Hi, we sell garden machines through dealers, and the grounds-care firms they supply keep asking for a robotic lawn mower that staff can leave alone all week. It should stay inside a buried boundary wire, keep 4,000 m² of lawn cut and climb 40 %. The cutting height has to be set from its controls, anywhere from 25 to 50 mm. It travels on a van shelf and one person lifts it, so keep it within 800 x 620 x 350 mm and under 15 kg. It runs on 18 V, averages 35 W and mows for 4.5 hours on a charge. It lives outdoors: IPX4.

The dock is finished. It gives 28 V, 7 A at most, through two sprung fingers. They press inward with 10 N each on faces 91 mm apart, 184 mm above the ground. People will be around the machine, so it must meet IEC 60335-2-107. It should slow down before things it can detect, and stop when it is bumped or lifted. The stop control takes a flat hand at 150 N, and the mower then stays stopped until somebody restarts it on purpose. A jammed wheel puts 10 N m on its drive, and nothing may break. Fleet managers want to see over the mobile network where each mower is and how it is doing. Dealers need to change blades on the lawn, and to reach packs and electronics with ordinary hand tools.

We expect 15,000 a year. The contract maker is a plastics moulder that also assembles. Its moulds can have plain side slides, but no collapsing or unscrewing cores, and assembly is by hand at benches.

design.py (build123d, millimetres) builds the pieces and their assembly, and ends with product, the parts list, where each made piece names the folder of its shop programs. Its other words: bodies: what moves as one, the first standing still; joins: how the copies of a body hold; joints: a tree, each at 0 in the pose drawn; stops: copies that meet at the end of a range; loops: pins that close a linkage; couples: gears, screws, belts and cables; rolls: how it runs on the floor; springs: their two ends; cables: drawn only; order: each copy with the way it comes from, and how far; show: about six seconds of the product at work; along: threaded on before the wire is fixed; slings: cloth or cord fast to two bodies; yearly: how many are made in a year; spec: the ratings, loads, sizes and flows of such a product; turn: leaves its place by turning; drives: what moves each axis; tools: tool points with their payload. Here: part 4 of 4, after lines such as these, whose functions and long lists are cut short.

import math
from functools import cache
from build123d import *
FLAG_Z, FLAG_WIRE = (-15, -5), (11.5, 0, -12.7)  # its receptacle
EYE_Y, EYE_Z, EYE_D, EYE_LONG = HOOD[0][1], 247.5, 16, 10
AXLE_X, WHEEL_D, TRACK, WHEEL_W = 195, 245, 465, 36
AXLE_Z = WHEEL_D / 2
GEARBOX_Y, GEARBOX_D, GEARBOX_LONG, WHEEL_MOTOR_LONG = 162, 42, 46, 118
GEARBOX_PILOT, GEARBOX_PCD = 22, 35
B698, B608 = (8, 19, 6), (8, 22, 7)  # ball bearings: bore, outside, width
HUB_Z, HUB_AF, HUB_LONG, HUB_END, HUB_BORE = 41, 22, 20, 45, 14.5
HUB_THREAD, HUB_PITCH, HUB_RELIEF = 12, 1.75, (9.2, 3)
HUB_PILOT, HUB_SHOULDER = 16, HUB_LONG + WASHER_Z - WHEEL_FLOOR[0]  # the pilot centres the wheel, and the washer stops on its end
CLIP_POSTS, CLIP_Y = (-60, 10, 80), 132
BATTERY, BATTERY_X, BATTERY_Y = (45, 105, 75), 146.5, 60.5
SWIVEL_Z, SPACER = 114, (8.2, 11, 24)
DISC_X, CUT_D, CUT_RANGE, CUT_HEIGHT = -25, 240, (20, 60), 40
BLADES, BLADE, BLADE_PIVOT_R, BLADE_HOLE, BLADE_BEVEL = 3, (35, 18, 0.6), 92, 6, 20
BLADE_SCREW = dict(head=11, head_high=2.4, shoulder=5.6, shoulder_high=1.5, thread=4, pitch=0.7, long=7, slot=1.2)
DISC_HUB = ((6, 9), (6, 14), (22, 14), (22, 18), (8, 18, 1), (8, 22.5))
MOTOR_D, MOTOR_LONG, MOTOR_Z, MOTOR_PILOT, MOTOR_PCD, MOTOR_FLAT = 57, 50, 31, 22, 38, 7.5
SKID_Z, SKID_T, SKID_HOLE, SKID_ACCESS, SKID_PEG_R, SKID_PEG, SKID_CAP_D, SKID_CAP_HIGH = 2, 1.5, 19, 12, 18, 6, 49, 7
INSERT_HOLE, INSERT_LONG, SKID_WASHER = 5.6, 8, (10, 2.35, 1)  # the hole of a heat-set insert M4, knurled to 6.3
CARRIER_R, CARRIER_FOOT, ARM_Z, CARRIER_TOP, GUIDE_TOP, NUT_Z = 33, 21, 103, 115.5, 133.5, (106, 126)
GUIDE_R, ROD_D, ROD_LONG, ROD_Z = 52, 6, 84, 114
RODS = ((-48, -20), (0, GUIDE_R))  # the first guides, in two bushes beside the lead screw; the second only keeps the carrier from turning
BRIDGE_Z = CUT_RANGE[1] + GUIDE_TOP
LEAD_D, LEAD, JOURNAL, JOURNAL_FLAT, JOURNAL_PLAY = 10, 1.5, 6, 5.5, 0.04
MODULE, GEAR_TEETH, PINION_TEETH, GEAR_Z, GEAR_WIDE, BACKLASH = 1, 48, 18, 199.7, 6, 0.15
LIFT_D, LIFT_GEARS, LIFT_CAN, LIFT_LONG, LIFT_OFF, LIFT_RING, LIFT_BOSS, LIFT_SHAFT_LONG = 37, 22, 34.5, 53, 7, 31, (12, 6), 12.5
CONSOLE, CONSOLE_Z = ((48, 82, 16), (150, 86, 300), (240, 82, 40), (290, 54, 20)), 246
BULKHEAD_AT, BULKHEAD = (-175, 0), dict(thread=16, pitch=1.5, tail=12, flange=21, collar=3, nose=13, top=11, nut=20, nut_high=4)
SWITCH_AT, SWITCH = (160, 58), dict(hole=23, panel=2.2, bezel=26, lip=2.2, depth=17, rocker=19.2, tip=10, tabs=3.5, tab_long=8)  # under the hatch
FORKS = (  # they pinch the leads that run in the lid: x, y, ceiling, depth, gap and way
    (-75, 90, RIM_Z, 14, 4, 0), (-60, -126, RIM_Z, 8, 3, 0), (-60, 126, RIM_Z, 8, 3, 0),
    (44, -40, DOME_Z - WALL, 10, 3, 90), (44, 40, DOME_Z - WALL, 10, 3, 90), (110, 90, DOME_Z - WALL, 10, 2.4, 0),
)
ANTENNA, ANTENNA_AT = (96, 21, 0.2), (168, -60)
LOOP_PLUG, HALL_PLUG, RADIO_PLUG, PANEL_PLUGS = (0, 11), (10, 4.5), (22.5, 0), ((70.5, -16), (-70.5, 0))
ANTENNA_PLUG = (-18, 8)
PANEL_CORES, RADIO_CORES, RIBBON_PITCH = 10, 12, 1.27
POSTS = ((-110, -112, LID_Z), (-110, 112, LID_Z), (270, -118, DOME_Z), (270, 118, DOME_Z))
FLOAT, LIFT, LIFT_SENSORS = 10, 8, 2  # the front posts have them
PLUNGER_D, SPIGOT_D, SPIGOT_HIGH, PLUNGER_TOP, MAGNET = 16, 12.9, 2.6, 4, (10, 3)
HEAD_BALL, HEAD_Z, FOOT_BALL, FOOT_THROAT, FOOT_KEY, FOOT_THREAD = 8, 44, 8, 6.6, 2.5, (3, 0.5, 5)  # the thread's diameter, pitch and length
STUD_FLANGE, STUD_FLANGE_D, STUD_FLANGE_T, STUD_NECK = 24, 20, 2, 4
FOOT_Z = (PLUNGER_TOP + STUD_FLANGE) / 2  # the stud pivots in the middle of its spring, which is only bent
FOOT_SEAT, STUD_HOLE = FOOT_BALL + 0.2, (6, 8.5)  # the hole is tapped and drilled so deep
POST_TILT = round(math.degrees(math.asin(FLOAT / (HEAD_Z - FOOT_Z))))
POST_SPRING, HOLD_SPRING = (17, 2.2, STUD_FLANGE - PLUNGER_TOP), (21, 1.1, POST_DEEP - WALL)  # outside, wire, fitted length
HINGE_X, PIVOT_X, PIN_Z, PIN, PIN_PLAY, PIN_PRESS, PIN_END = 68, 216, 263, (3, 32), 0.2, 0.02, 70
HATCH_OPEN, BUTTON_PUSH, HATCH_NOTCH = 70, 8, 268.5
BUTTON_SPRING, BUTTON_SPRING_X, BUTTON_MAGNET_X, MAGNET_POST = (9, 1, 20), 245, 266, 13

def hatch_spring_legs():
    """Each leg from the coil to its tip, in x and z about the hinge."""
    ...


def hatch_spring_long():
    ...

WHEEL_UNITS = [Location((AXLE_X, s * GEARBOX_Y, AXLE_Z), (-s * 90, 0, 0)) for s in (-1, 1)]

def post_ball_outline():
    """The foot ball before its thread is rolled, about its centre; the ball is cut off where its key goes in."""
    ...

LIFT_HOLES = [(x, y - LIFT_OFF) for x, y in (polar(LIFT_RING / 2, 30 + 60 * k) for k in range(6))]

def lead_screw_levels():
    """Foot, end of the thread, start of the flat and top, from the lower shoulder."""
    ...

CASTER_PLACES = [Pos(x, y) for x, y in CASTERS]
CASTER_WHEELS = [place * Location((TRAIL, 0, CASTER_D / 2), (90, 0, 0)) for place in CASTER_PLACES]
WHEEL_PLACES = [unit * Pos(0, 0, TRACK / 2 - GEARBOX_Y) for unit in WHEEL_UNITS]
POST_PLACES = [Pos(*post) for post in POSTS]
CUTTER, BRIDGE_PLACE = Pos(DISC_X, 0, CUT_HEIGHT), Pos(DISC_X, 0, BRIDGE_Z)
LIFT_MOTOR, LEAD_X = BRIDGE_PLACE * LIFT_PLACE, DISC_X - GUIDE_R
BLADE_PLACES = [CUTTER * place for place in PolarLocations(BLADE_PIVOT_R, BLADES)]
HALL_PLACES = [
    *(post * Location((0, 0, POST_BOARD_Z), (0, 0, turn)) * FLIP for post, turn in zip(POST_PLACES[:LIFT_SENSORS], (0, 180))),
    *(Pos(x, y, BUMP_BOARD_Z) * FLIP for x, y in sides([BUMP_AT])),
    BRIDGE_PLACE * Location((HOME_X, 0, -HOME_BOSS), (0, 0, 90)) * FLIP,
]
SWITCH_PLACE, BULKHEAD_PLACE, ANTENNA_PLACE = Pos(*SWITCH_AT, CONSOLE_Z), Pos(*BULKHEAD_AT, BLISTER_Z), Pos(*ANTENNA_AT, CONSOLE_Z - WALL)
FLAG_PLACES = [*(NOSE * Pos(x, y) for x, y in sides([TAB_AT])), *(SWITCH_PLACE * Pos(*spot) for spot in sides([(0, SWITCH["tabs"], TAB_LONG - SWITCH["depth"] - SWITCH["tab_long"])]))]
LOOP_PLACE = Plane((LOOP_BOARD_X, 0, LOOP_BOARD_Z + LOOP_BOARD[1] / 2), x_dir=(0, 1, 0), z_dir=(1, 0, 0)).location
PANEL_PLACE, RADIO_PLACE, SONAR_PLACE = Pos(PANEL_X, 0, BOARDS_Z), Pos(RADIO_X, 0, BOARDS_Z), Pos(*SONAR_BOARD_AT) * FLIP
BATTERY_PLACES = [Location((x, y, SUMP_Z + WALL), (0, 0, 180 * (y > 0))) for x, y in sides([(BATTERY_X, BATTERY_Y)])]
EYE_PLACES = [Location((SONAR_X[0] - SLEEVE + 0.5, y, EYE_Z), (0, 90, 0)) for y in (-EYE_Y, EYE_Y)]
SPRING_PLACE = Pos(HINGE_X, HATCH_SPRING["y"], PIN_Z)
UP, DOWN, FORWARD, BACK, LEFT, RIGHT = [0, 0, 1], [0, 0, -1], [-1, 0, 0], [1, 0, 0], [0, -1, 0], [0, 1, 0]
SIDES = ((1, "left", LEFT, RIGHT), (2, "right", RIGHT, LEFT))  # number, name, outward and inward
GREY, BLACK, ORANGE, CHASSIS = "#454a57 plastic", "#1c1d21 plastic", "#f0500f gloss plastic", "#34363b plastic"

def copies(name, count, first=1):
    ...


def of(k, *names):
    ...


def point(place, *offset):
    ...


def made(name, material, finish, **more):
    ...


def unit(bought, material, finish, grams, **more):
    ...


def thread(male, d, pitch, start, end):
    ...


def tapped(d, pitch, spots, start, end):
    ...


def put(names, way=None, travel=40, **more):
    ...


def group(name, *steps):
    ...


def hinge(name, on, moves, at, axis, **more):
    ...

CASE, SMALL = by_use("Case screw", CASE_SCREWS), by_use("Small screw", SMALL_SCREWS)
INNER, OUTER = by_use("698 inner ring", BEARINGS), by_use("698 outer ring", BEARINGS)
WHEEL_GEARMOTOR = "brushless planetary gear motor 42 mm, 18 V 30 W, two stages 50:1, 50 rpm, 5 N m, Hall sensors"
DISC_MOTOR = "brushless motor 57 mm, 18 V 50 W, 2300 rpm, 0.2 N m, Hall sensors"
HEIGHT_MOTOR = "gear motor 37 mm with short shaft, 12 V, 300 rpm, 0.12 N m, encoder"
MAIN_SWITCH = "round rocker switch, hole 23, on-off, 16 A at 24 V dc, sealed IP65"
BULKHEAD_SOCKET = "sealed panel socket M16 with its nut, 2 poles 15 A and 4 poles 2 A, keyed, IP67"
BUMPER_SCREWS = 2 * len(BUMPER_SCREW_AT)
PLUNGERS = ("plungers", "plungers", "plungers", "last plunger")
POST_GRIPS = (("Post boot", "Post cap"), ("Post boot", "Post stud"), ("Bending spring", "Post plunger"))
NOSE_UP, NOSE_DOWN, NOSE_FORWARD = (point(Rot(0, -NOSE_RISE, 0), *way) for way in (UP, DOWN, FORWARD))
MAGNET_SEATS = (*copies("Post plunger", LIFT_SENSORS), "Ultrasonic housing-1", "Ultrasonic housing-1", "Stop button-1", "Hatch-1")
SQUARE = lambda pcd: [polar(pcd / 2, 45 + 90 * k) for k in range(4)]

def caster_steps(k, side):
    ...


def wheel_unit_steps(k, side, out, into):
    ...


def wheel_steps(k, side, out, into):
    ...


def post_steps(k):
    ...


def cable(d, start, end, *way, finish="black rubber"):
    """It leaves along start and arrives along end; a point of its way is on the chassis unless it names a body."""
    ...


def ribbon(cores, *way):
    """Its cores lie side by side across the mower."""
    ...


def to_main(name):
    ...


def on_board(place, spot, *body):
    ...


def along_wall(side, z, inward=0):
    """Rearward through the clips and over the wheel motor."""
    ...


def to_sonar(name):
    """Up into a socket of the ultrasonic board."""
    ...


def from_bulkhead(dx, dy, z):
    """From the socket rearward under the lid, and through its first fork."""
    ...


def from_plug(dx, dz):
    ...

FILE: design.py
def charge_lead(side):
    """Its length in the lid, which leaves a bow to raise the lid by; and its length on the shell, with a bow for the shell's float."""
    up, colour = 1.2 * side, "red plastic" if side > 0 else "black rubber"
    inside = [*from_bulkhead(-3, up, 150 + up), *((x, y, z + up) for x, y, z in ((15, 90, 157), (62, 90, 186), (102, 90, 197), (118, 90, 197), (158, 86, 194), (205, 114, 183), (238, 102, 174), (250, 70, 166)))]
    bow = [(-186, 52, 181 + up), (-212, 70, 172 + up), (-238, 73, 163 + up), (-260, 58, 160 + up, "shell"), (-267, 28, 166 + up, "shell"), *[(-269, 1, 168, "shell")] * (side < 0)]
    return [cable(2.4, DOWN, BACK, *inside, *to_main("charge"), finish=colour), cable(2.4, RIGHT, NOSE_FORWARD, from_plug(-2.5, up), *bow, (*point(FLAG_PLACES[side > 0], *FLAG_WIRE), "shell"), finish=colour)]


def eye_lead(side):
    """From the shell's plug along the right of the lid, with a bow for the float, and into the ultrasonic housing."""
    bow = [(x, y, z - side) for x, y, z in ((-162, 54, 186), (-138, 79, 188), (-108, 86, 189), (-68, 96, 188), (-50, 112, 170), (-30, 128, 172))]
    across = [(-19, 125, 195), *((*p, "shell") for p in ((-16, 108, 209), (-12, 84, 209.5), (-2, 68, 210), (2, 48, 218), (2, -70, 218), (2, -121, 218), (4, 4 - EYE_Y, 225)))]
    way = across if side < 0 else [(-18, 138, 194), (-11, EYE_Y, 207, "shell"), (2, EYE_Y, 216, "shell")]
    return cable(2, RIGHT, FORWARD, from_plug(2.5, -side), *bow, *way, (5, side * EYE_Y, EYE_Z - 10, "shell"), (*point(EYE_PLACES[side > 0], 0, 0, EYE_LONG), "shell"))


def lift_lead(k, side):
    """From under a front post through a fork of the lid."""
    start, (x, y, *_) = on_board(HALL_PLACES[k], HALL_PLUG), FORKS[1 + k]
    return [start, (start[0] + 13, side * 131, 125), (-80, side * 130, 138), (x - 6, y, 148), (x + 6, y, 148), (-10, side * 112, 148.5), (22, side * 116, 160)]


def across_lid(z):
    return [(x, y + step, z) for x, y, *_ in FORKS[3:5] for step in (-6, 6)]


# Rails: two packs give 18 V (21 V full) through a 10 A fuse each, 2 A while mowing. The main switch under the hatch breaks their plus to all that follows.
# The dock's charger (28 V open, held to 7 A) comes in at the nose contacts, through the shell's plug, a fuse, a shunt and two switches back to back, which keep the contacts dead off the dock.
# A comparator opens the first of them at 21 V, whatever the controller does; each pack has its own protection behind that.
# The 3.3 V, 2 A converter for controller, sensors and panel takes its supply from the packs or from the dock, through a diode each, so that flat packs can be charged.
# A switch feeds the 18 V motor rail; from it a converter makes 12 V, 2 A for the height driver and, through a 0.5 A fuse, the ultrasonics. The gate drivers have 12 V of their own, and brake with the rail open.
# Each wheel motor (4.5 A peak) and the disc motor (5 A peak) has a 6.3 A fuse, a three-phase bridge with gate drivers that a comparator holds to 5.5 A, and one cable for its phases and Hall sensors.
# The height motor has an H-bridge that holds it to 1 A, and one cable with its encoder. Home and loop boards reach the controller's analogue inputs by a cable each.
# The two eyes, the lift boards and the collision boards are plugged into the ultrasonic board in the lid, and reach the controller by its one cable.
# The radio board takes 18 V through a 1 A fuse and the ribbon cables, and makes 3.8 V, 2 A for the modem and 3.3 V for the rest.
# The stop button's magnet and the hatch's magnet each work two Hall channels on the panel board: one is read by the controller, the other opens the motor rail's switch, through the ribbon cable.
# Both run only with the button up and the hatch shut. The button lets the hatch spring open, so a stop holds until the hatch is shut again; a lost hatch magnet or a broken lead stops too.
# The switch closes only while the controller arms it as well, which it does when the start key has been pressed and the hatch then shut.
# Past 6 degrees the button's second channel also sets a latch, which holds the switch open until the start key resets it; it powers up set.
# Once the switch is armed, a shorter press makes the controller disarm it until the start key has been pressed again.
CABLES = [
    *[cable(5.5, UP, BACK, (x, y, z), (x + 21, y, z + 20), (225, y + out[1] * 8, z + 18), (252, out[1] * 96, z + 14), *to_main(f"{side} battery"), finish="red plastic")
      for (k, side, out, _), (x, y, z) in zip(SIDES, (point(place, -BATTERY[0] / 3, -BATTERY[1] / 3, BATTERY[2] + 4) for place in BATTERY_PLACES))],
    *[cable(5, into, BACK, point(WHEEL_UNITS[k - 1], 0, 0, -WHEEL_MOTOR_LONG), (AXLE_X + 24, out[1] * 24, AXLE_Z + 2), (250, out[1] * 62, 144), *to_main(f"{side} wheel")) for k, side, out, into in SIDES],
    cable(5, UP, BACK, (*point(CUTTER, 0, -18, MOTOR_Z + MOTOR_LONG), "carrier"), (DISC_X, -18.5, 143, "carrier"), (-6, -29, 162, "carrier"), (16, -38, 160, "carrier"), (48, -46, 138), (84, -52, 140), (118, -54, 160), (200, -50, 165), *to_main("disc")),
    cable(3.5, RIGHT, BACK, point(LIFT_MOTOR, 0, -LIFT_OFF - 7, -LIFT_LONG - 8), (-64, 80, 132), (-28, 122, 129), *along_wall(1, 129)[1:4], (175, 112, 152), (225, 48, 152), *to_main("height")),
    cable(3, BACK, BACK, on_board(HALL_PLACES[-1], HALL_PLUG), (60, 6, 180), (150, -18, 170), (230, -26, 164), *to_main("home"), finish="white plastic"),
    cable(3, BACK, BACK, on_board(LOOP_PLACE, LOOP_PLUG), (-208, -14, 141), (-176, -66, 132), (-152, -110, 129), (-120, -CLIP_Y - 1, 129), *along_wall(-1, 129), *to_main("loop"), finish="white plastic"),
    *[cable(2.4, BACK, BACK, point(flag, *FLAG_WIRE), *((x, y + side, z + side) for x, y, z in ((215, 58, 220), (246, 50, 208), (246, 42, 190), (218, 36, 182), (210, 27, 172), (228, 16, 165))), *to_main("switch"), finish="red plastic") for flag, side in zip(FLAG_PLACES[2:], (-1.2, 1.2))],
    *ribbon(PANEL_CORES, on_board(PANEL_PLACE, PANEL_PLUGS[0]), (280, -16, 226), (262, -14, 205), (215, -12, 200), (202, -11, 188), (215, -10, 176), *to_main("panel")),
    *ribbon(RADIO_CORES, on_board(RADIO_PLACE, RADIO_PLUG), (119, 0, 236), on_board(PANEL_PLACE, PANEL_PLUGS[1])),
    cable(1.1, LEFT, BACK, on_board(RADIO_PLACE, ANTENNA_PLUG), (69, -8, 238), (88, -46, 239), (106, -60, 241), point(ANTENNA_PLACE, 4 - ANTENNA[0] / 2, 0, -ANTENNA[2] - 0.55), finish="grey plastic"),
    cable(3, LEFT, UP, *lift_lead(0, -1), (50, -98, 178), (47, -64, 193), *across_lid(197.5), (56, 68, 190), (80, 86, 167), *to_sonar("left lift"), finish="white plastic"),
    cable(3, RIGHT, UP, *lift_lead(1, 1), (50, 128, 163), *to_sonar("right lift"), finish="white plastic"),
    cable(3, LEFT, UP, on_board(HALL_PLACES[2], HALL_PLUG), (40, -106, 186), (58, -96, 184), (50, -64, 189), *across_lid(194.3), (53, 68, 185), (68, 88, 166), *to_sonar("left bump"), finish="white plastic"),
    cable(3, LEFT, UP, on_board(HALL_PLACES[3], HALL_PLUG), (33, 62, 183), (42, 68, 166), (56, 92, 165), *to_sonar("right bump"), finish="white plastic"),
    cable(4, DOWN, UP, *from_bulkhead(3, 0, 142), (12, 98, 147), (48, 114, 159), *to_sonar("eyes")),
    cable(5.5, DOWN, BACK, *to_sonar("main")[::-1], (156, 86, 160), (158, 52, 172), (192, 40, 178), (238, 52, 168), *to_main("sensors"), finish="grey plastic"),
    *[lead for side in (-1, 1) for lead in (*charge_lead(side), eye_lead(side))],
]

product = {
    "name": "Robotic lawn mower",
    "yearly": 15000,
    "pieces": {
        **made("Shell", "ASA", GREY),
        **made("Top cover", "ASA", ORANGE),
        **made("Nose insert", "ASA", GREY),
        **made("Charging contact", "phosphor bronze", "nickel"),
        **made("Bumper", "rubber EPDM", "#33343a rubber"),
        **made("Ultrasonic housing", "ASA", BLACK),
        **made("Hatch", "ASA", GREY),
        **made("Stop button", "ASA", "#e2321a gloss plastic"),
        **made("Hatch spring", "stainless spring steel 301", "stainless steel"),
        **made("Button spring", "stainless steel 304", "stainless steel"),
        **made("Panel film", "PET", "clear", flexible=True),  # a finger presses the keys through it
        **made("Lower chassis", "PP-GF30", CHASSIS),
        **made("Upper chassis", "PC-ABS", CHASSIS),
        **made("Battery strap", "stainless steel 304", "stainless steel"),
        **made("Post plunger", "PBT-GF30", BLACK),  # it doesn't swell in the wet
        **made("Post cap", "acetal (POM)", BLACK),
        **made("Post stud", "zinc", "zinc", threads=tapped(*FOOT_THREAD[:2], [(0, 0)], STUD_FLANGE - SPIGOT_HIGH, STUD_FLANGE - SPIGOT_HIGH + STUD_HOLE[0])),
        **made("Post ball", "cold-heading steel C10C", "zinc steel", threads=[thread(True, *FOOT_THREAD[:2], *((0, 0, post_ball_outline()[-1][1] - back) for back in (FOOT_THREAD[2] - FOOT_THREAD[1], 0)))]),
        **made("Post boot", "rubber EPDM", "black rubber"),
        **made("Post socket", "TPU", "black rubber"),  # polyether, 90 Shore A: the chassis hangs in it when the mower is lifted by its shell
        **made("Bending spring", "stainless steel 304", "stainless steel"),
        **made("Hold-down spring", "stainless steel 304", "stainless steel"),
        **made("Wheel housing", "PA6-GF30", BLACK),
        **made("Wheel spacer", "stainless steel 304", "stainless steel"),
        **made("Wheel gasket", "rubber EPDM", "black rubber"),
        **made("Wheel hub", "free-cutting steel 11SMnPb30", "zinc steel", threads=[thread(True, HUB_THREAD, HUB_PITCH, (0, 0, HUB_SHOULDER + HUB_RELIEF[1]), (0, 0, HUB_END))]),
        **made("Wheel", "PP", BLACK),
        **made("Tread", "TPE", "black rubber"),
        **made("Wheel cap", "ASA", "#8fa3b5 paint"),
        **made("Centre cap", "PP", BLACK),
        **made("Brush holder", "PA6-GF30", BLACK),
        **made("Caster stem", "stainless steel 304", "stainless steel"),
        **made("Caster wheel half", "PA6", BLACK),
        **made("Caster spacer", "stainless steel 304", "stainless steel"),
        **made("Lead screw", "stainless steel 303", "stainless steel", threads=[thread(True, LEAD_D, LEAD, (0, 0, 0), (0, 0, lead_screw_levels()[1]))]),
        **made("Motor carrier", "PA6-GF30", BLACK, threads=tapped(LEAD_D, LEAD, [(-GUIDE_R, 0)], *NUT_Z)),
        **made("Height bridge", "PA6-GF30", BLACK),
        **made("Height gear", "acetal (POM)", "white plastic"),
        **made("Height pinion", "PA6", BLACK),
        **made("Bellows", "rubber EPDM", "black rubber"),
        **made("Bellows ring", "PA6-GF30", BLACK),
        **made("Disc hub", "sintered steel", "blackened steel"),
        **made("Cutting disc", "PA6-GF30", BLACK),
        **made("Blade", "spring steel", "steel"),
        **made("Blade screw", "cold-heading steel C10C", "zinc steel"),
        **made("Skid housing", "PA6-GF30", BLACK),
        **made("Skid plate", "aluminium 5052-H32", "aluminium"),
        **made("Skid cap", "PA6-GF30", BLACK),
        **{name: entry for kind in ("Main", "Loop", "Panel", "Radio", "Hall", "Ultrasonic") for name, entry in made(f"{kind} board", "FR4", "green").items()},
        "Wheel motor": unit(WHEEL_GEARMOTOR, "steel", "zinc steel", 720, threads=tapped(4, 0.7, SQUARE(GEARBOX_PCD), 0, -8)),
        "Wheel motor shaft": unit(WHEEL_GEARMOTOR, "hardened steel", "steel", 34),
        "Disc motor": unit(DISC_MOTOR, "aluminium", "aluminium", 540, threads=tapped(4, 0.7, SQUARE(MOTOR_PCD), MOTOR_Z, MOTOR_Z + 7)),
        "Disc motor shaft": unit(DISC_MOTOR, "steel", "steel", 17, threads=tapped(5, 0.8, [(0, 0)], SKID_Z + 0.3, DISC_HUB[0][1] + 5)),
        "Height motor": unit(HEIGHT_MOTOR, "steel", "zinc steel", 165, threads=tapped(3, 0.5, LIFT_HOLES, 0, -3.6)),
        "Height motor shaft": unit(HEIGHT_MOTOR, "steel", "steel", 5),
        "Battery": unit("lithium-ion battery pack 18 V 5 Ah with protection circuit and thermistor", "plastic", BLACK, 650),
        "Battery pad": unit("self-adhesive EPDM foam pad 20 x 30 x 4", "foam", "black rubber", 0.4),
        "Flag receptacle": unit("insulated flag receptacle 6.3 x 0.8, crimped to 1.5 mm2", "brass", "blue plastic", 1.2),
        "Transducer": unit("sealed ultrasonic transducer 16 mm, 40 kHz, with screened lead", "aluminium", "black paint", 4),
        "Main switch": unit(MAIN_SWITCH, "pa6", BLACK, 6),
        "Main switch rocker": unit(MAIN_SWITCH, "pc", BLACK, 2.5),
        "Bulkhead socket": unit(BULKHEAD_SOCKET, "pa66", BLACK, 9, threads=[thread(True, BULKHEAD["thread"], BULKHEAD["pitch"], (0, 0, -1.5), (0, 0, -BULKHEAD["tail"]))]),
        "Bulkhead nut": unit("nylon lock nut M16 x 1.5", "pa66", BLACK, 0.7, threads=tapped(BULKHEAD["thread"], BULKHEAD["pitch"], [(0, 0)], 0, BULKHEAD["nut_high"])),
        "Shell plug": unit("sealed angled push-lock plug, 2 poles 15 A and 4 poles 2 A, keyed, IP67", "TPU", "black rubber", 12),
        "Antenna": unit("self-adhesive cellular foil antenna 96 x 21, 698 to 2700 MHz, with U.FL lead", "polyimide", BLACK, 1.5),
        "Brush": unit("strip brush 38 mm with nylon bristles", "nylon", BLACK, 3),
        "Breather": unit("snap-in membrane vent 12 mm with its seal, IP67", "nylon", BLACK, 1.5),
        "Seal cord": unit("closed-cell EPDM foam sealing cord 4 mm", "foam", "black rubber", 11),
        "Shaft seal": unit("rotary shaft seal 8 x 16 x 3, nbr", "rubber", "black rubber", 1),
        "Disc seal": unit("rotary shaft seal 10 x 18 x 4, nbr", "rubber", "black rubber", 1.5),
        "Sealing washer": unit("bonded seal M4, 4.1 x 7.2 x 1, nitrile", "steel", "zinc steel", 0.15),
        "Bumper washer": unit("shoulder washer M3, sleeve 4.8 x 2.2, flange 8 x 1", "stainless steel", "stainless steel", 0.5),
        "Blade insert": unit("knurled heat-set insert M4 x 8, 6.3 across, for a hole of 5.6", "brass", "brass", 1, threads=tapped(BLADE_SCREW["thread"], BLADE_SCREW["pitch"], [(0, 0)], 0, -INSERT_LONG)),
        "Guide bush": unit("wrapped composite bush 6 x 8 x 6", "mild steel strip with sintered bronze and PTFE lining", "zinc steel", 0.99),
        "Bellows tie": unit("cable tie 4.8 x 300, nylon, 220 N", "pa66", BLACK, 2, flexible=True),
        "Guide rod": unit("ground stainless steel shaft 6 h6 x 84, chamfered", "stainless steel", "stainless steel", 19),
        "Bush": unit("flanged sintered bush 6 x 10 x 6, flange 14 x 2", "sintered bronze SINT-A50, oil-soaked", "bronze", 3),
        "Circlip": unit("shaft circlip DIN 471 8 x 0.8, groove 7.6 x 0.9", "spring steel", "blackened steel", 0.24, flexible=True),
        "Spring pin": unit("slotted spring pin ISO 8752 3 x 20, heavy duty, 6.32 kN", "spring steel", "blackened steel", 0.66, flexible=True),
        "Hinge pin": unit("half-length grooved pin ISO 8741 3 x 32", "stainless steel", "stainless steel", 1.8),
        **{f"{size} {ring} ring": unit(f"sealed ball bearing {size}-2RS, {bore} x {outside} x {wide}", "steel", "steel", grams)
           for size, (bore, outside, wide), rings in ((698, B698, (2, 5)), (608, B608, (3.5, 8.5))) for ring, grams in zip(("inner", "outer"), rings)},
        # Machine screws, blade screws and post balls have a locking patch on their threads
        **{name: {"bought": bought} for name, bought in (
            ("Case screw", "TAPPING 4.2x16"), ("Bumper screw", "TAPPING 2.9x16"), ("Small screw", "TAPPING 2.9x9.5"), ("Gearbox screw", "ISO4762 M4x10"),
            ("Disc motor screw", "ISO4762 M4x10"), ("Height motor screw", "ISO7045 M3x6"), ("Disc screw", "ISO10642 M4x8"), ("Skid screw", "ISO4762 M5x10"),
            ("Skid washer", "ISO7089 M5"), ("Wheel washer", "ISO7089 M12"), ("Wheel nut", "ISO7040 M12"), ("Caster nut", "ISO7040 M8"),
            ("O-ring", "ORING 50x1.5"), ("Post O-ring", "ORING 26x1.5"), ("Sensor magnet", "MAGNET 10x3"), ("Home magnet", "MAGNET 6x3"),
        )},
    },
    "bodies": {
        "chassis": ["Lower chassis-1"],
        **{f"{side} wheel": [*of(k, "Wheel motor shaft", "Wheel spacer", "Circlip", "Wheel hub", "Spring pin", "Wheel", "Tread", "Wheel cap", "Wheel washer", "Wheel nut", "Centre cap"), *INNER[f"{side} wheel"], f"608 inner ring-{k + 1}", *SMALL[side]] for k, side, *_ in SIDES},
        **{f"{side} stem": [*of(k, "Caster stem", "Caster spacer", "Caster nut"), *of(k + 2, "Caster spacer", "Caster nut"), *INNER[f"{side} swivel"], *INNER[f"{side} caster"]] for k, side, *_ in SIDES},
        **{f"{side} caster": [*copies("Caster wheel half", 2, 2 * k - 1), *OUTER[f"{side} caster"]] for k, side, *_ in SIDES},
        "carrier": [*of(1, "Motor carrier", "Disc motor", "Bellows", "Bellows tie", "O-ring", "Disc seal", "Home magnet"), *copies("Guide bush", 2), *copies("Sealing washer", 4), *copies("Disc motor screw", 4)],
        "lead screw": of(1, "Lead screw", "Height gear"),
        "pinion": of(1, "Height motor shaft", "Height pinion"),
        "disc": [*of(1, "Disc motor shaft", "Disc hub", "Cutting disc", "608 inner ring", "Skid washer", "Skid screw"), *copies("Disc screw", 3), *copies("Blade insert", BLADES), *copies("Blade screw", BLADES)],
        **{f"blade {k}": [f"Blade-{k}"] for k in range(1, BLADES + 1)},
        "skid plate": [*of(1, "608 outer ring", "Skid housing", "Skid plate", "Skid cap"), *SMALL["skid"]],
        **{body: [name for k, carrier in enumerate(PLUNGERS, 1) if carrier == body for name in of(k, "Post plunger", "Bending spring") + [f"Sensor magnet-{k}"] * (k <= LIFT_SENSORS)] for body in PLUNGERS},
        **{f"stud {k}": of(k, "Post stud", "Post ball") for k in range(1, 5)},
        "shell": [*of(1, "Shell", "Top cover", "Nose insert", "Bumper", "Ultrasonic housing"), *copies("Charging contact", 2), *copies("Flag receptacle", 2), *copies("Transducer", 2),
                  *copies("Post socket", 4), *copies("Sensor magnet", 2, 3), *copies("Bumper screw", BUMPER_SCREWS), *copies("Bumper washer", BUMPER_SCREWS), *SMALL["sonar"], *SMALL["nose"]],
        "hatch": ["Hatch-1", "Sensor magnet-6"],
        "rocker": ["Main switch rocker-1"],
        "stop button": ["Stop button-1", "Sensor magnet-5"],
    },
    "joins": [
        *[[*pair, "snap"] for pair in (of(1, "Top cover", "Shell"), of(1, "Bumper", "Shell"), of(1, "Main switch", "Upper chassis"), *((name, "Upper chassis-1") for name in copies("Breather", 2)))],
        *[[*pair, "glue"] for pair in (of(1, "Panel film", "Upper chassis"), of(1, "Antenna", "Upper chassis"), of(1, "Home magnet", "Motor carrier"), *((name, "Battery strap-1") for name in copies("Battery pad", 2)))],
        *[[f"Sensor magnet-{k}", seat, "glue"] for k, seat in enumerate(MAGNET_SEATS, 1)],  # south pole down
        *[[f"Flag receptacle-{k}", tab, "press"] for k, tab in enumerate((*copies("Charging contact", 2), "Main switch-1", "Main switch-1"), 1)],  # pushed on by hand: its two rolled springs grip the blade
        [*of(1, "Shell plug", "Bulkhead socket"), "press"],
        *[[name, "Ultrasonic housing-1", "glue"] for name in copies("Transducer", 2)],
        *[[name, "Upper chassis-1", "press"] for name in copies("Hinge pin", 4)],
        *[[name, "Motor carrier-1", "press"] for name in ("Disc seal-1", *copies("Guide bush", 2))],
        *[[name, "Lower chassis-1", "press"] for name in ("Bush-1", *copies("Guide rod", 2), *OUTER["left swivel"], *OUTER["right swivel"])],
        *[[name, "Cutting disc-1", "press"] for name in copies("Blade insert", BLADES)],  # knurled, and pressed in hot
        *[[*pair, "press"] for pair in (("Bush-2", "Height bridge-1"), of(1, "608 outer ring", "Skid housing"), of(1, "Height gear", "Lead screw"), of(1, "Height pinion", "Height motor shaft"))],
        *[[*pair, "press"] for k in range(1, 5) for pair in (*(of(k, grip, seat) for grip, seat in POST_GRIPS), (f"Post socket-{k}", "Shell-1"))],
        *[[name, f"Wheel housing-{k}", "press"] for k, side, *_ in SIDES for name in (*OUTER[f"{side} wheel"], f"608 outer ring-{k + 1}", f"Shaft seal-{k}")],
        *[[*of(k, *pair), how] for k in (1, 2) for *pair, how in (("Spring pin", "Wheel hub", "press"), ("Centre cap", "Wheel washer", "snap"), ("Tread", "Wheel", "overmould"), ("Circlip", "Wheel motor shaft", "snap"))],
        *[[*copies("Caster wheel half", 2, first), "weld"] for first in (1, 3)],
        *[[ring, half, "press"] for ring, half in zip(OUTER["left caster"] + OUTER["right caster"], copies("Caster wheel half", 4))],
        *[[*of(1, "Bellows", other), how] for other, how in (("Bellows ring", "clamp"), ("Bellows tie", "clamp"), ("Motor carrier", "press"))],  # the ring has no slit: its screws draw its cone over the cuff
    ],
    "joints": [
        *[hinge(f"{side} wheel", "chassis", f"{side} wheel", point(WHEEL_PLACES[k - 1]), LEFT) for k, side, *_ in SIDES],
        *[hinge(f"{side} swivel", "chassis", f"{side} stem", point(CASTER_PLACES[k - 1], 0, 0, SWIVEL_Z), UP) for k, side, *_ in SIDES],
        *[hinge(f"{side} caster", f"{side} stem", f"{side} caster", point(CASTER_WHEELS[k - 1]), LEFT) for k, side, *_ in SIDES],
        {"name": "height", "type": "slide", "on": "chassis", "moves": "carrier", "at": point(CUTTER, *RODS[0], ARM_Z), "axis": UP, "range": [h - CUT_HEIGHT for h in CUT_RANGE]},
        hinge("lead screw", "chassis", "lead screw", [LEAD_X, 0, BRIDGE_Z], UP),
        hinge("height motor", "chassis", "pinion", point(LIFT_MOTOR), UP),
        hinge("disc", "carrier", "disc", point(CUTTER, 0, 0, MOTOR_Z), UP),
        *[hinge(f"blade {k}", "disc", f"blade {k}", point(place), UP) for k, place in enumerate(BLADE_PLACES, 1)],
        hinge("skid plate", "disc", "skid plate", point(CUTTER, 0, 0, SKID_Z), UP),
        *[{"name": name, "type": "slide", "on": "chassis", "moves": PLUNGERS[k], "at": list(POSTS[k]), "axis": UP, "range": [0, LIFT]} for name, k in (("lift", 0), ("last lift", 3))],
        # A stud can spin in its sockets, but spring and boot hold it: "turn" is only their give
        *[{"name": f"post {k}", "type": "ball", "on": PLUNGERS[k - 1], "moves": f"stud {k}", "at": point(place, 0, 0, FOOT_Z), "axis": UP,
           "range": {"tilt": [-POST_TILT, POST_TILT], "lean": [-POST_TILT, POST_TILT], "turn": [-1, 1]}} for k, place in enumerate(POST_PLACES, 1)],
        {"name": "socket", "type": "ball", "on": "stud 1", "moves": "shell", "at": point(POST_PLACES[0], 0, 0, HEAD_Z), "axis": UP,
         "range": {"tilt": [-POST_TILT - 1, POST_TILT + 1], "lean": [-POST_TILT - 1, POST_TILT + 1], "turn": [-1, 1]}},
        hinge("stop", "chassis", "stop button", [PIVOT_X, 0, PIN_Z], RIGHT, range=[0, BUTTON_PUSH]),
        hinge("hatch", "chassis", "hatch", [HINGE_X, 0, PIN_Z], LEFT, range=[0, HATCH_OPEN], after={"stop": BUTTON_PUSH}, holds_by=of(1, "Stop button", "Hatch")),
        hinge("main switch", "chassis", "rocker", point(SWITCH_PLACE), BACK, range=[0, 2 * SWITCH["tip"]], holds_by=of(1, "Main switch", "Main switch rocker")),
    ],
    "stops": [
        {"joint": "height", "at": CUT_RANGE[0] - CUT_HEIGHT, "between": of(1, "Motor carrier", "Lower chassis")},
        {"joint": "height", "at": CUT_RANGE[1] - CUT_HEIGHT, "between": of(1, "Motor carrier", "Height bridge")},
        *[{"joint": name, "at": at, "between": [f"Post plunger-{k}", stop]} for name, k in (("lift", 1), ("last lift", 4)) for at, stop in ((0, "Upper chassis-1"), (LIFT, f"Post cap-{k}"))],
        *[{"joint": "stop", "at": angle, "between": of(1, "Stop button", "Upper chassis")} for angle in (0, BUTTON_PUSH)],
        {"joint": "hatch", "at": HATCH_OPEN, "between": of(1, "Hatch", "Upper chassis")},
    ],
    "loops": [{"between": ["shell", f"stud {k}"], "type": "ball", "at": point(POST_PLACES[k - 1], 0, 0, HEAD_Z), "axis": UP} for k in (2, 3, 4)],
    "couples": [
        {"follows": "lead screw", "drive": "height", "ratio": -360 / LEAD, "between": of(1, "Lead screw", "Motor carrier")},
        {"follows": "height motor", "drive": "lead screw", "ratio": -GEAR_TEETH / PINION_TEETH, "between": of(1, "Height pinion", "Height gear")},
    ],
    "drives": [
        *[{"joint": f"{side} wheel", "by": of(k, "Wheel motor", "Wheel motor shaft"), "rated": 5, "peak": 10, "speed": 300} for k, side, *_ in SIDES],
        {"joint": "disc", "by": of(1, "Disc motor", "Disc motor shaft"), "rated": 0.2, "peak": 0.3, "speed": 13800},
        {"joint": "height", "by": of(1, "Height motor", "Height motor shaft"), "rated": 150, "peak": 220, "speed": 2.8},
    ],
    "tools": [{"on": "Cutting disc-1", "at": point(CUTTER), "payload_kg": 0}],
    "rolls": {"along": FORWARD, "wheels": [*([f"{side} wheel", f"Tread-{k}"] for k, side, *_ in SIDES), *([f"{side} caster", *copies("Caster wheel half", 2, 2 * k - 1)] for k, side, *_ in SIDES)]},
    "springs": [
        *[{"copy": f"Hold-down spring-{k}", "from": [PLUNGERS[k - 1], point(place, 0, 0, -HOLD_SPRING[2])], "to": ["chassis", point(place)]} for k, place in enumerate(POST_PLACES, 1)],
        *[{"copy": f"Bending spring-{k}", "from": [PLUNGERS[k - 1], point(place, 0, 0, PLUNGER_TOP)], "to": [f"stud {k}", point(place, 0, 0, STUD_FLANGE)]} for k, place in enumerate(POST_PLACES, 1)],
        {"copy": "Button spring-1", "from": ["chassis", [BUTTON_SPRING_X, 0, CONSOLE_Z]], "to": ["stop button", [BUTTON_SPRING_X, 0, CONSOLE_Z + BUTTON_SPRING[2]]]},
        {"copy": "Hatch spring-1", **{end: [body, point(SPRING_PLACE, tip.X, y, tip.Y)] for end, body, (_, tip), y in zip(("from", "to"), ("chassis", "hatch"), hatch_spring_legs(), (0, hatch_spring_long()))}},
    ],
    "slings": [["Bellows-1", "chassis", "carrier"], *[[f"Post boot-{k}", "chassis", f"stud {k}"] for k in range(1, 5)]],
    "cables": CABLES,
    "order": [
        put("Lower chassis-1"),
        *[step for k, side, *_ in SIDES for step in caster_steps(k, side)],
        put(["Bush-1", *copies("Guide rod", 2)], UP, 60),
        group(
            "carrier", put("Motor carrier-1"), put("Guide bush-1", DOWN, 12), put("Guide bush-2", UP), put(of(1, "Disc seal", "O-ring"), UP, 110), put(of(1, "Disc motor", "Disc motor shaft"), UP, 120),
            *(put(copies(name, 4), DOWN) for name in ("Sealing washer", "Disc motor screw")), put("Home magnet-1", UP), put("Lead screw-1", UP, 70),
        ),
        put("@carrier", UP, 170),
        group("bridge", put("Height bridge-1"), put("Bush-2", DOWN), put(of(1, "Height motor", "Height motor shaft"), DOWN, 80), put(copies("Height motor screw", 3), UP), put("Hall board-5", DOWN, 70), put(SMALL["home board"], DOWN, 70)),
        put("@bridge", UP, 100), put(CASE["bridge"], UP, 90), put("Height gear-1", UP), put("Height pinion-1", UP),
        group("bellows", put("Bellows-1"), put("Bellows ring-1", UP)), put("@bellows", DOWN, 90), put(SMALL["bellows"], DOWN, 90), put("Bellows tie-1", in_place="tied"),
        *[step for side in SIDES for step in wheel_unit_steps(*side)],
        group("strap", put("Battery strap-1"), put(copies("Battery pad", 2), DOWN)),
        put(copies("Battery", 2), UP, 110), put("@strap", UP, 100), put(CASE["strap"], UP, 100), put(of(1, "Main board", "Loop board"), UP, 120), put("Seal cord-1", UP),
        group(
            "lid", put("Upper chassis-1"), put([*of(1, "Bulkhead socket", "Panel film"), *copies("Breather", 2)], UP), put("Bulkhead nut-1", DOWN), put(of(1, "Main switch", "Main switch rocker"), UP),
            put([*copies("Flag receptacle", 2, 3), "Antenna-1"], DOWN, 110),
            put([*of(1, "Panel board", "Radio board", "Ultrasonic board"), *copies("Hall board", 4)], DOWN, 110), put(SMALL["lid boards"] + SMALL["sonar board"] + SMALL["hall boards"], DOWN, 110),
            *[step for k in range(1, 5) for step in post_steps(k)],
            put(SMALL["post caps"], UP), put(copies("Post boot", 4), UP, 60),
            put(of(1, "Hatch spring", "Button spring"), UP), group("hatch", put("Hatch-1"), put("Sensor magnet-6", DOWN)), put("@hatch", UP),
            group("button", put("Stop button-1"), put("Sensor magnet-5", DOWN)), put("@button", UP),
            put(["Hinge pin-1", "Hinge pin-3"], LEFT), put(["Hinge pin-2", "Hinge pin-4"], RIGHT),
        ),
        put("@lid", UP, 100), put(CASE["lid"], UP, 60),
        put("Disc hub-1", DOWN),
        group("disc", put("Cutting disc-1"), *(put(copies(name, BLADES), DOWN) for name in ("Blade insert", "Blade", "Blade screw"))),
        put("@disc", DOWN), put(copies("Disc screw", 3), DOWN),
        group("skid bearing", put("Skid housing-1"), put(of(1, "608 inner ring", "608 outer ring"), DOWN)),
        *[put(name, DOWN) for name in ("@skid bearing", *of(1, "Skid washer", "Skid screw", "Skid plate", "Skid cap"))], put(SMALL["skid"], DOWN),
        put(copies("Brush holder", 2), DOWN), put(CASE["holders"], DOWN), put(copies("Brush", 2), DOWN), put(SMALL["brushes"], DOWN),
        *[step for side in SIDES for step in wheel_steps(*side)],
        group("ultrasonics", put("Ultrasonic housing-1"), put(copies("Transducer", 2), FORWARD), put(copies("Sensor magnet", 2, 3), DOWN)),
        group(
            "shell", put("Shell-1"), put(copies("Post socket", 4), DOWN, 60), put(copies("Charging contact", 2), NOSE_UP), put("Nose insert-1", UP), put(SMALL["nose"], NOSE_DOWN, 60), put(copies("Flag receptacle", 2), NOSE_DOWN),
            put("Bumper-1", FORWARD, 240), *(put(copies(name, BUMPER_SCREWS), DOWN) for name in ("Bumper washer", "Bumper screw")), put("@ultrasonics", DOWN, 80), put(SMALL["sonar"], DOWN),
        ),
        put("@shell", UP, 290), put("Shell plug-1", UP, 60), put("Top cover-1", UP, 120),
    ],
    "show": [
        {"move": {"height": -10, "disc": -720}, "seconds": 1},
        {"move": {"roll": 600, "disc": -3600}, "seconds": 2, "steady": True},
        {"move": {"post 1.tilt": 15, "post 1.lean": 0, "socket.turn": 0}, "seconds": 0.4},
        {"move": {"post 1.tilt": 0, "post 1.lean": 0, "socket.turn": 0, "left swivel": 180, "right swivel": 180}, "seconds": 0.6},
        {"move": {"roll": 300, "height": 20, "disc": -5040}, "seconds": 1.2},
        {"move": {"stop": BUTTON_PUSH}, "seconds": 0.3},
        {"move": {"hatch": HATCH_OPEN}, "seconds": 0.8},
        {"move": {"main switch": 2 * SWITCH["tip"]}, "seconds": 0.3},
    ],
    "spec": {
        "size": [720, 560, 310], "grams": 13500, "volts": 18, "watts": 35, "run_hours": 4.5,
        "loads": [{"joint": "left wheel", "newton_metres": 10}, {"joint": "stop", "newtons": 150}],  # a blocked wheel; a flat hand that presses the button to its stop
        "ip": 4,  # IPX4: splashes of water; it has no rating for dust
    },
}
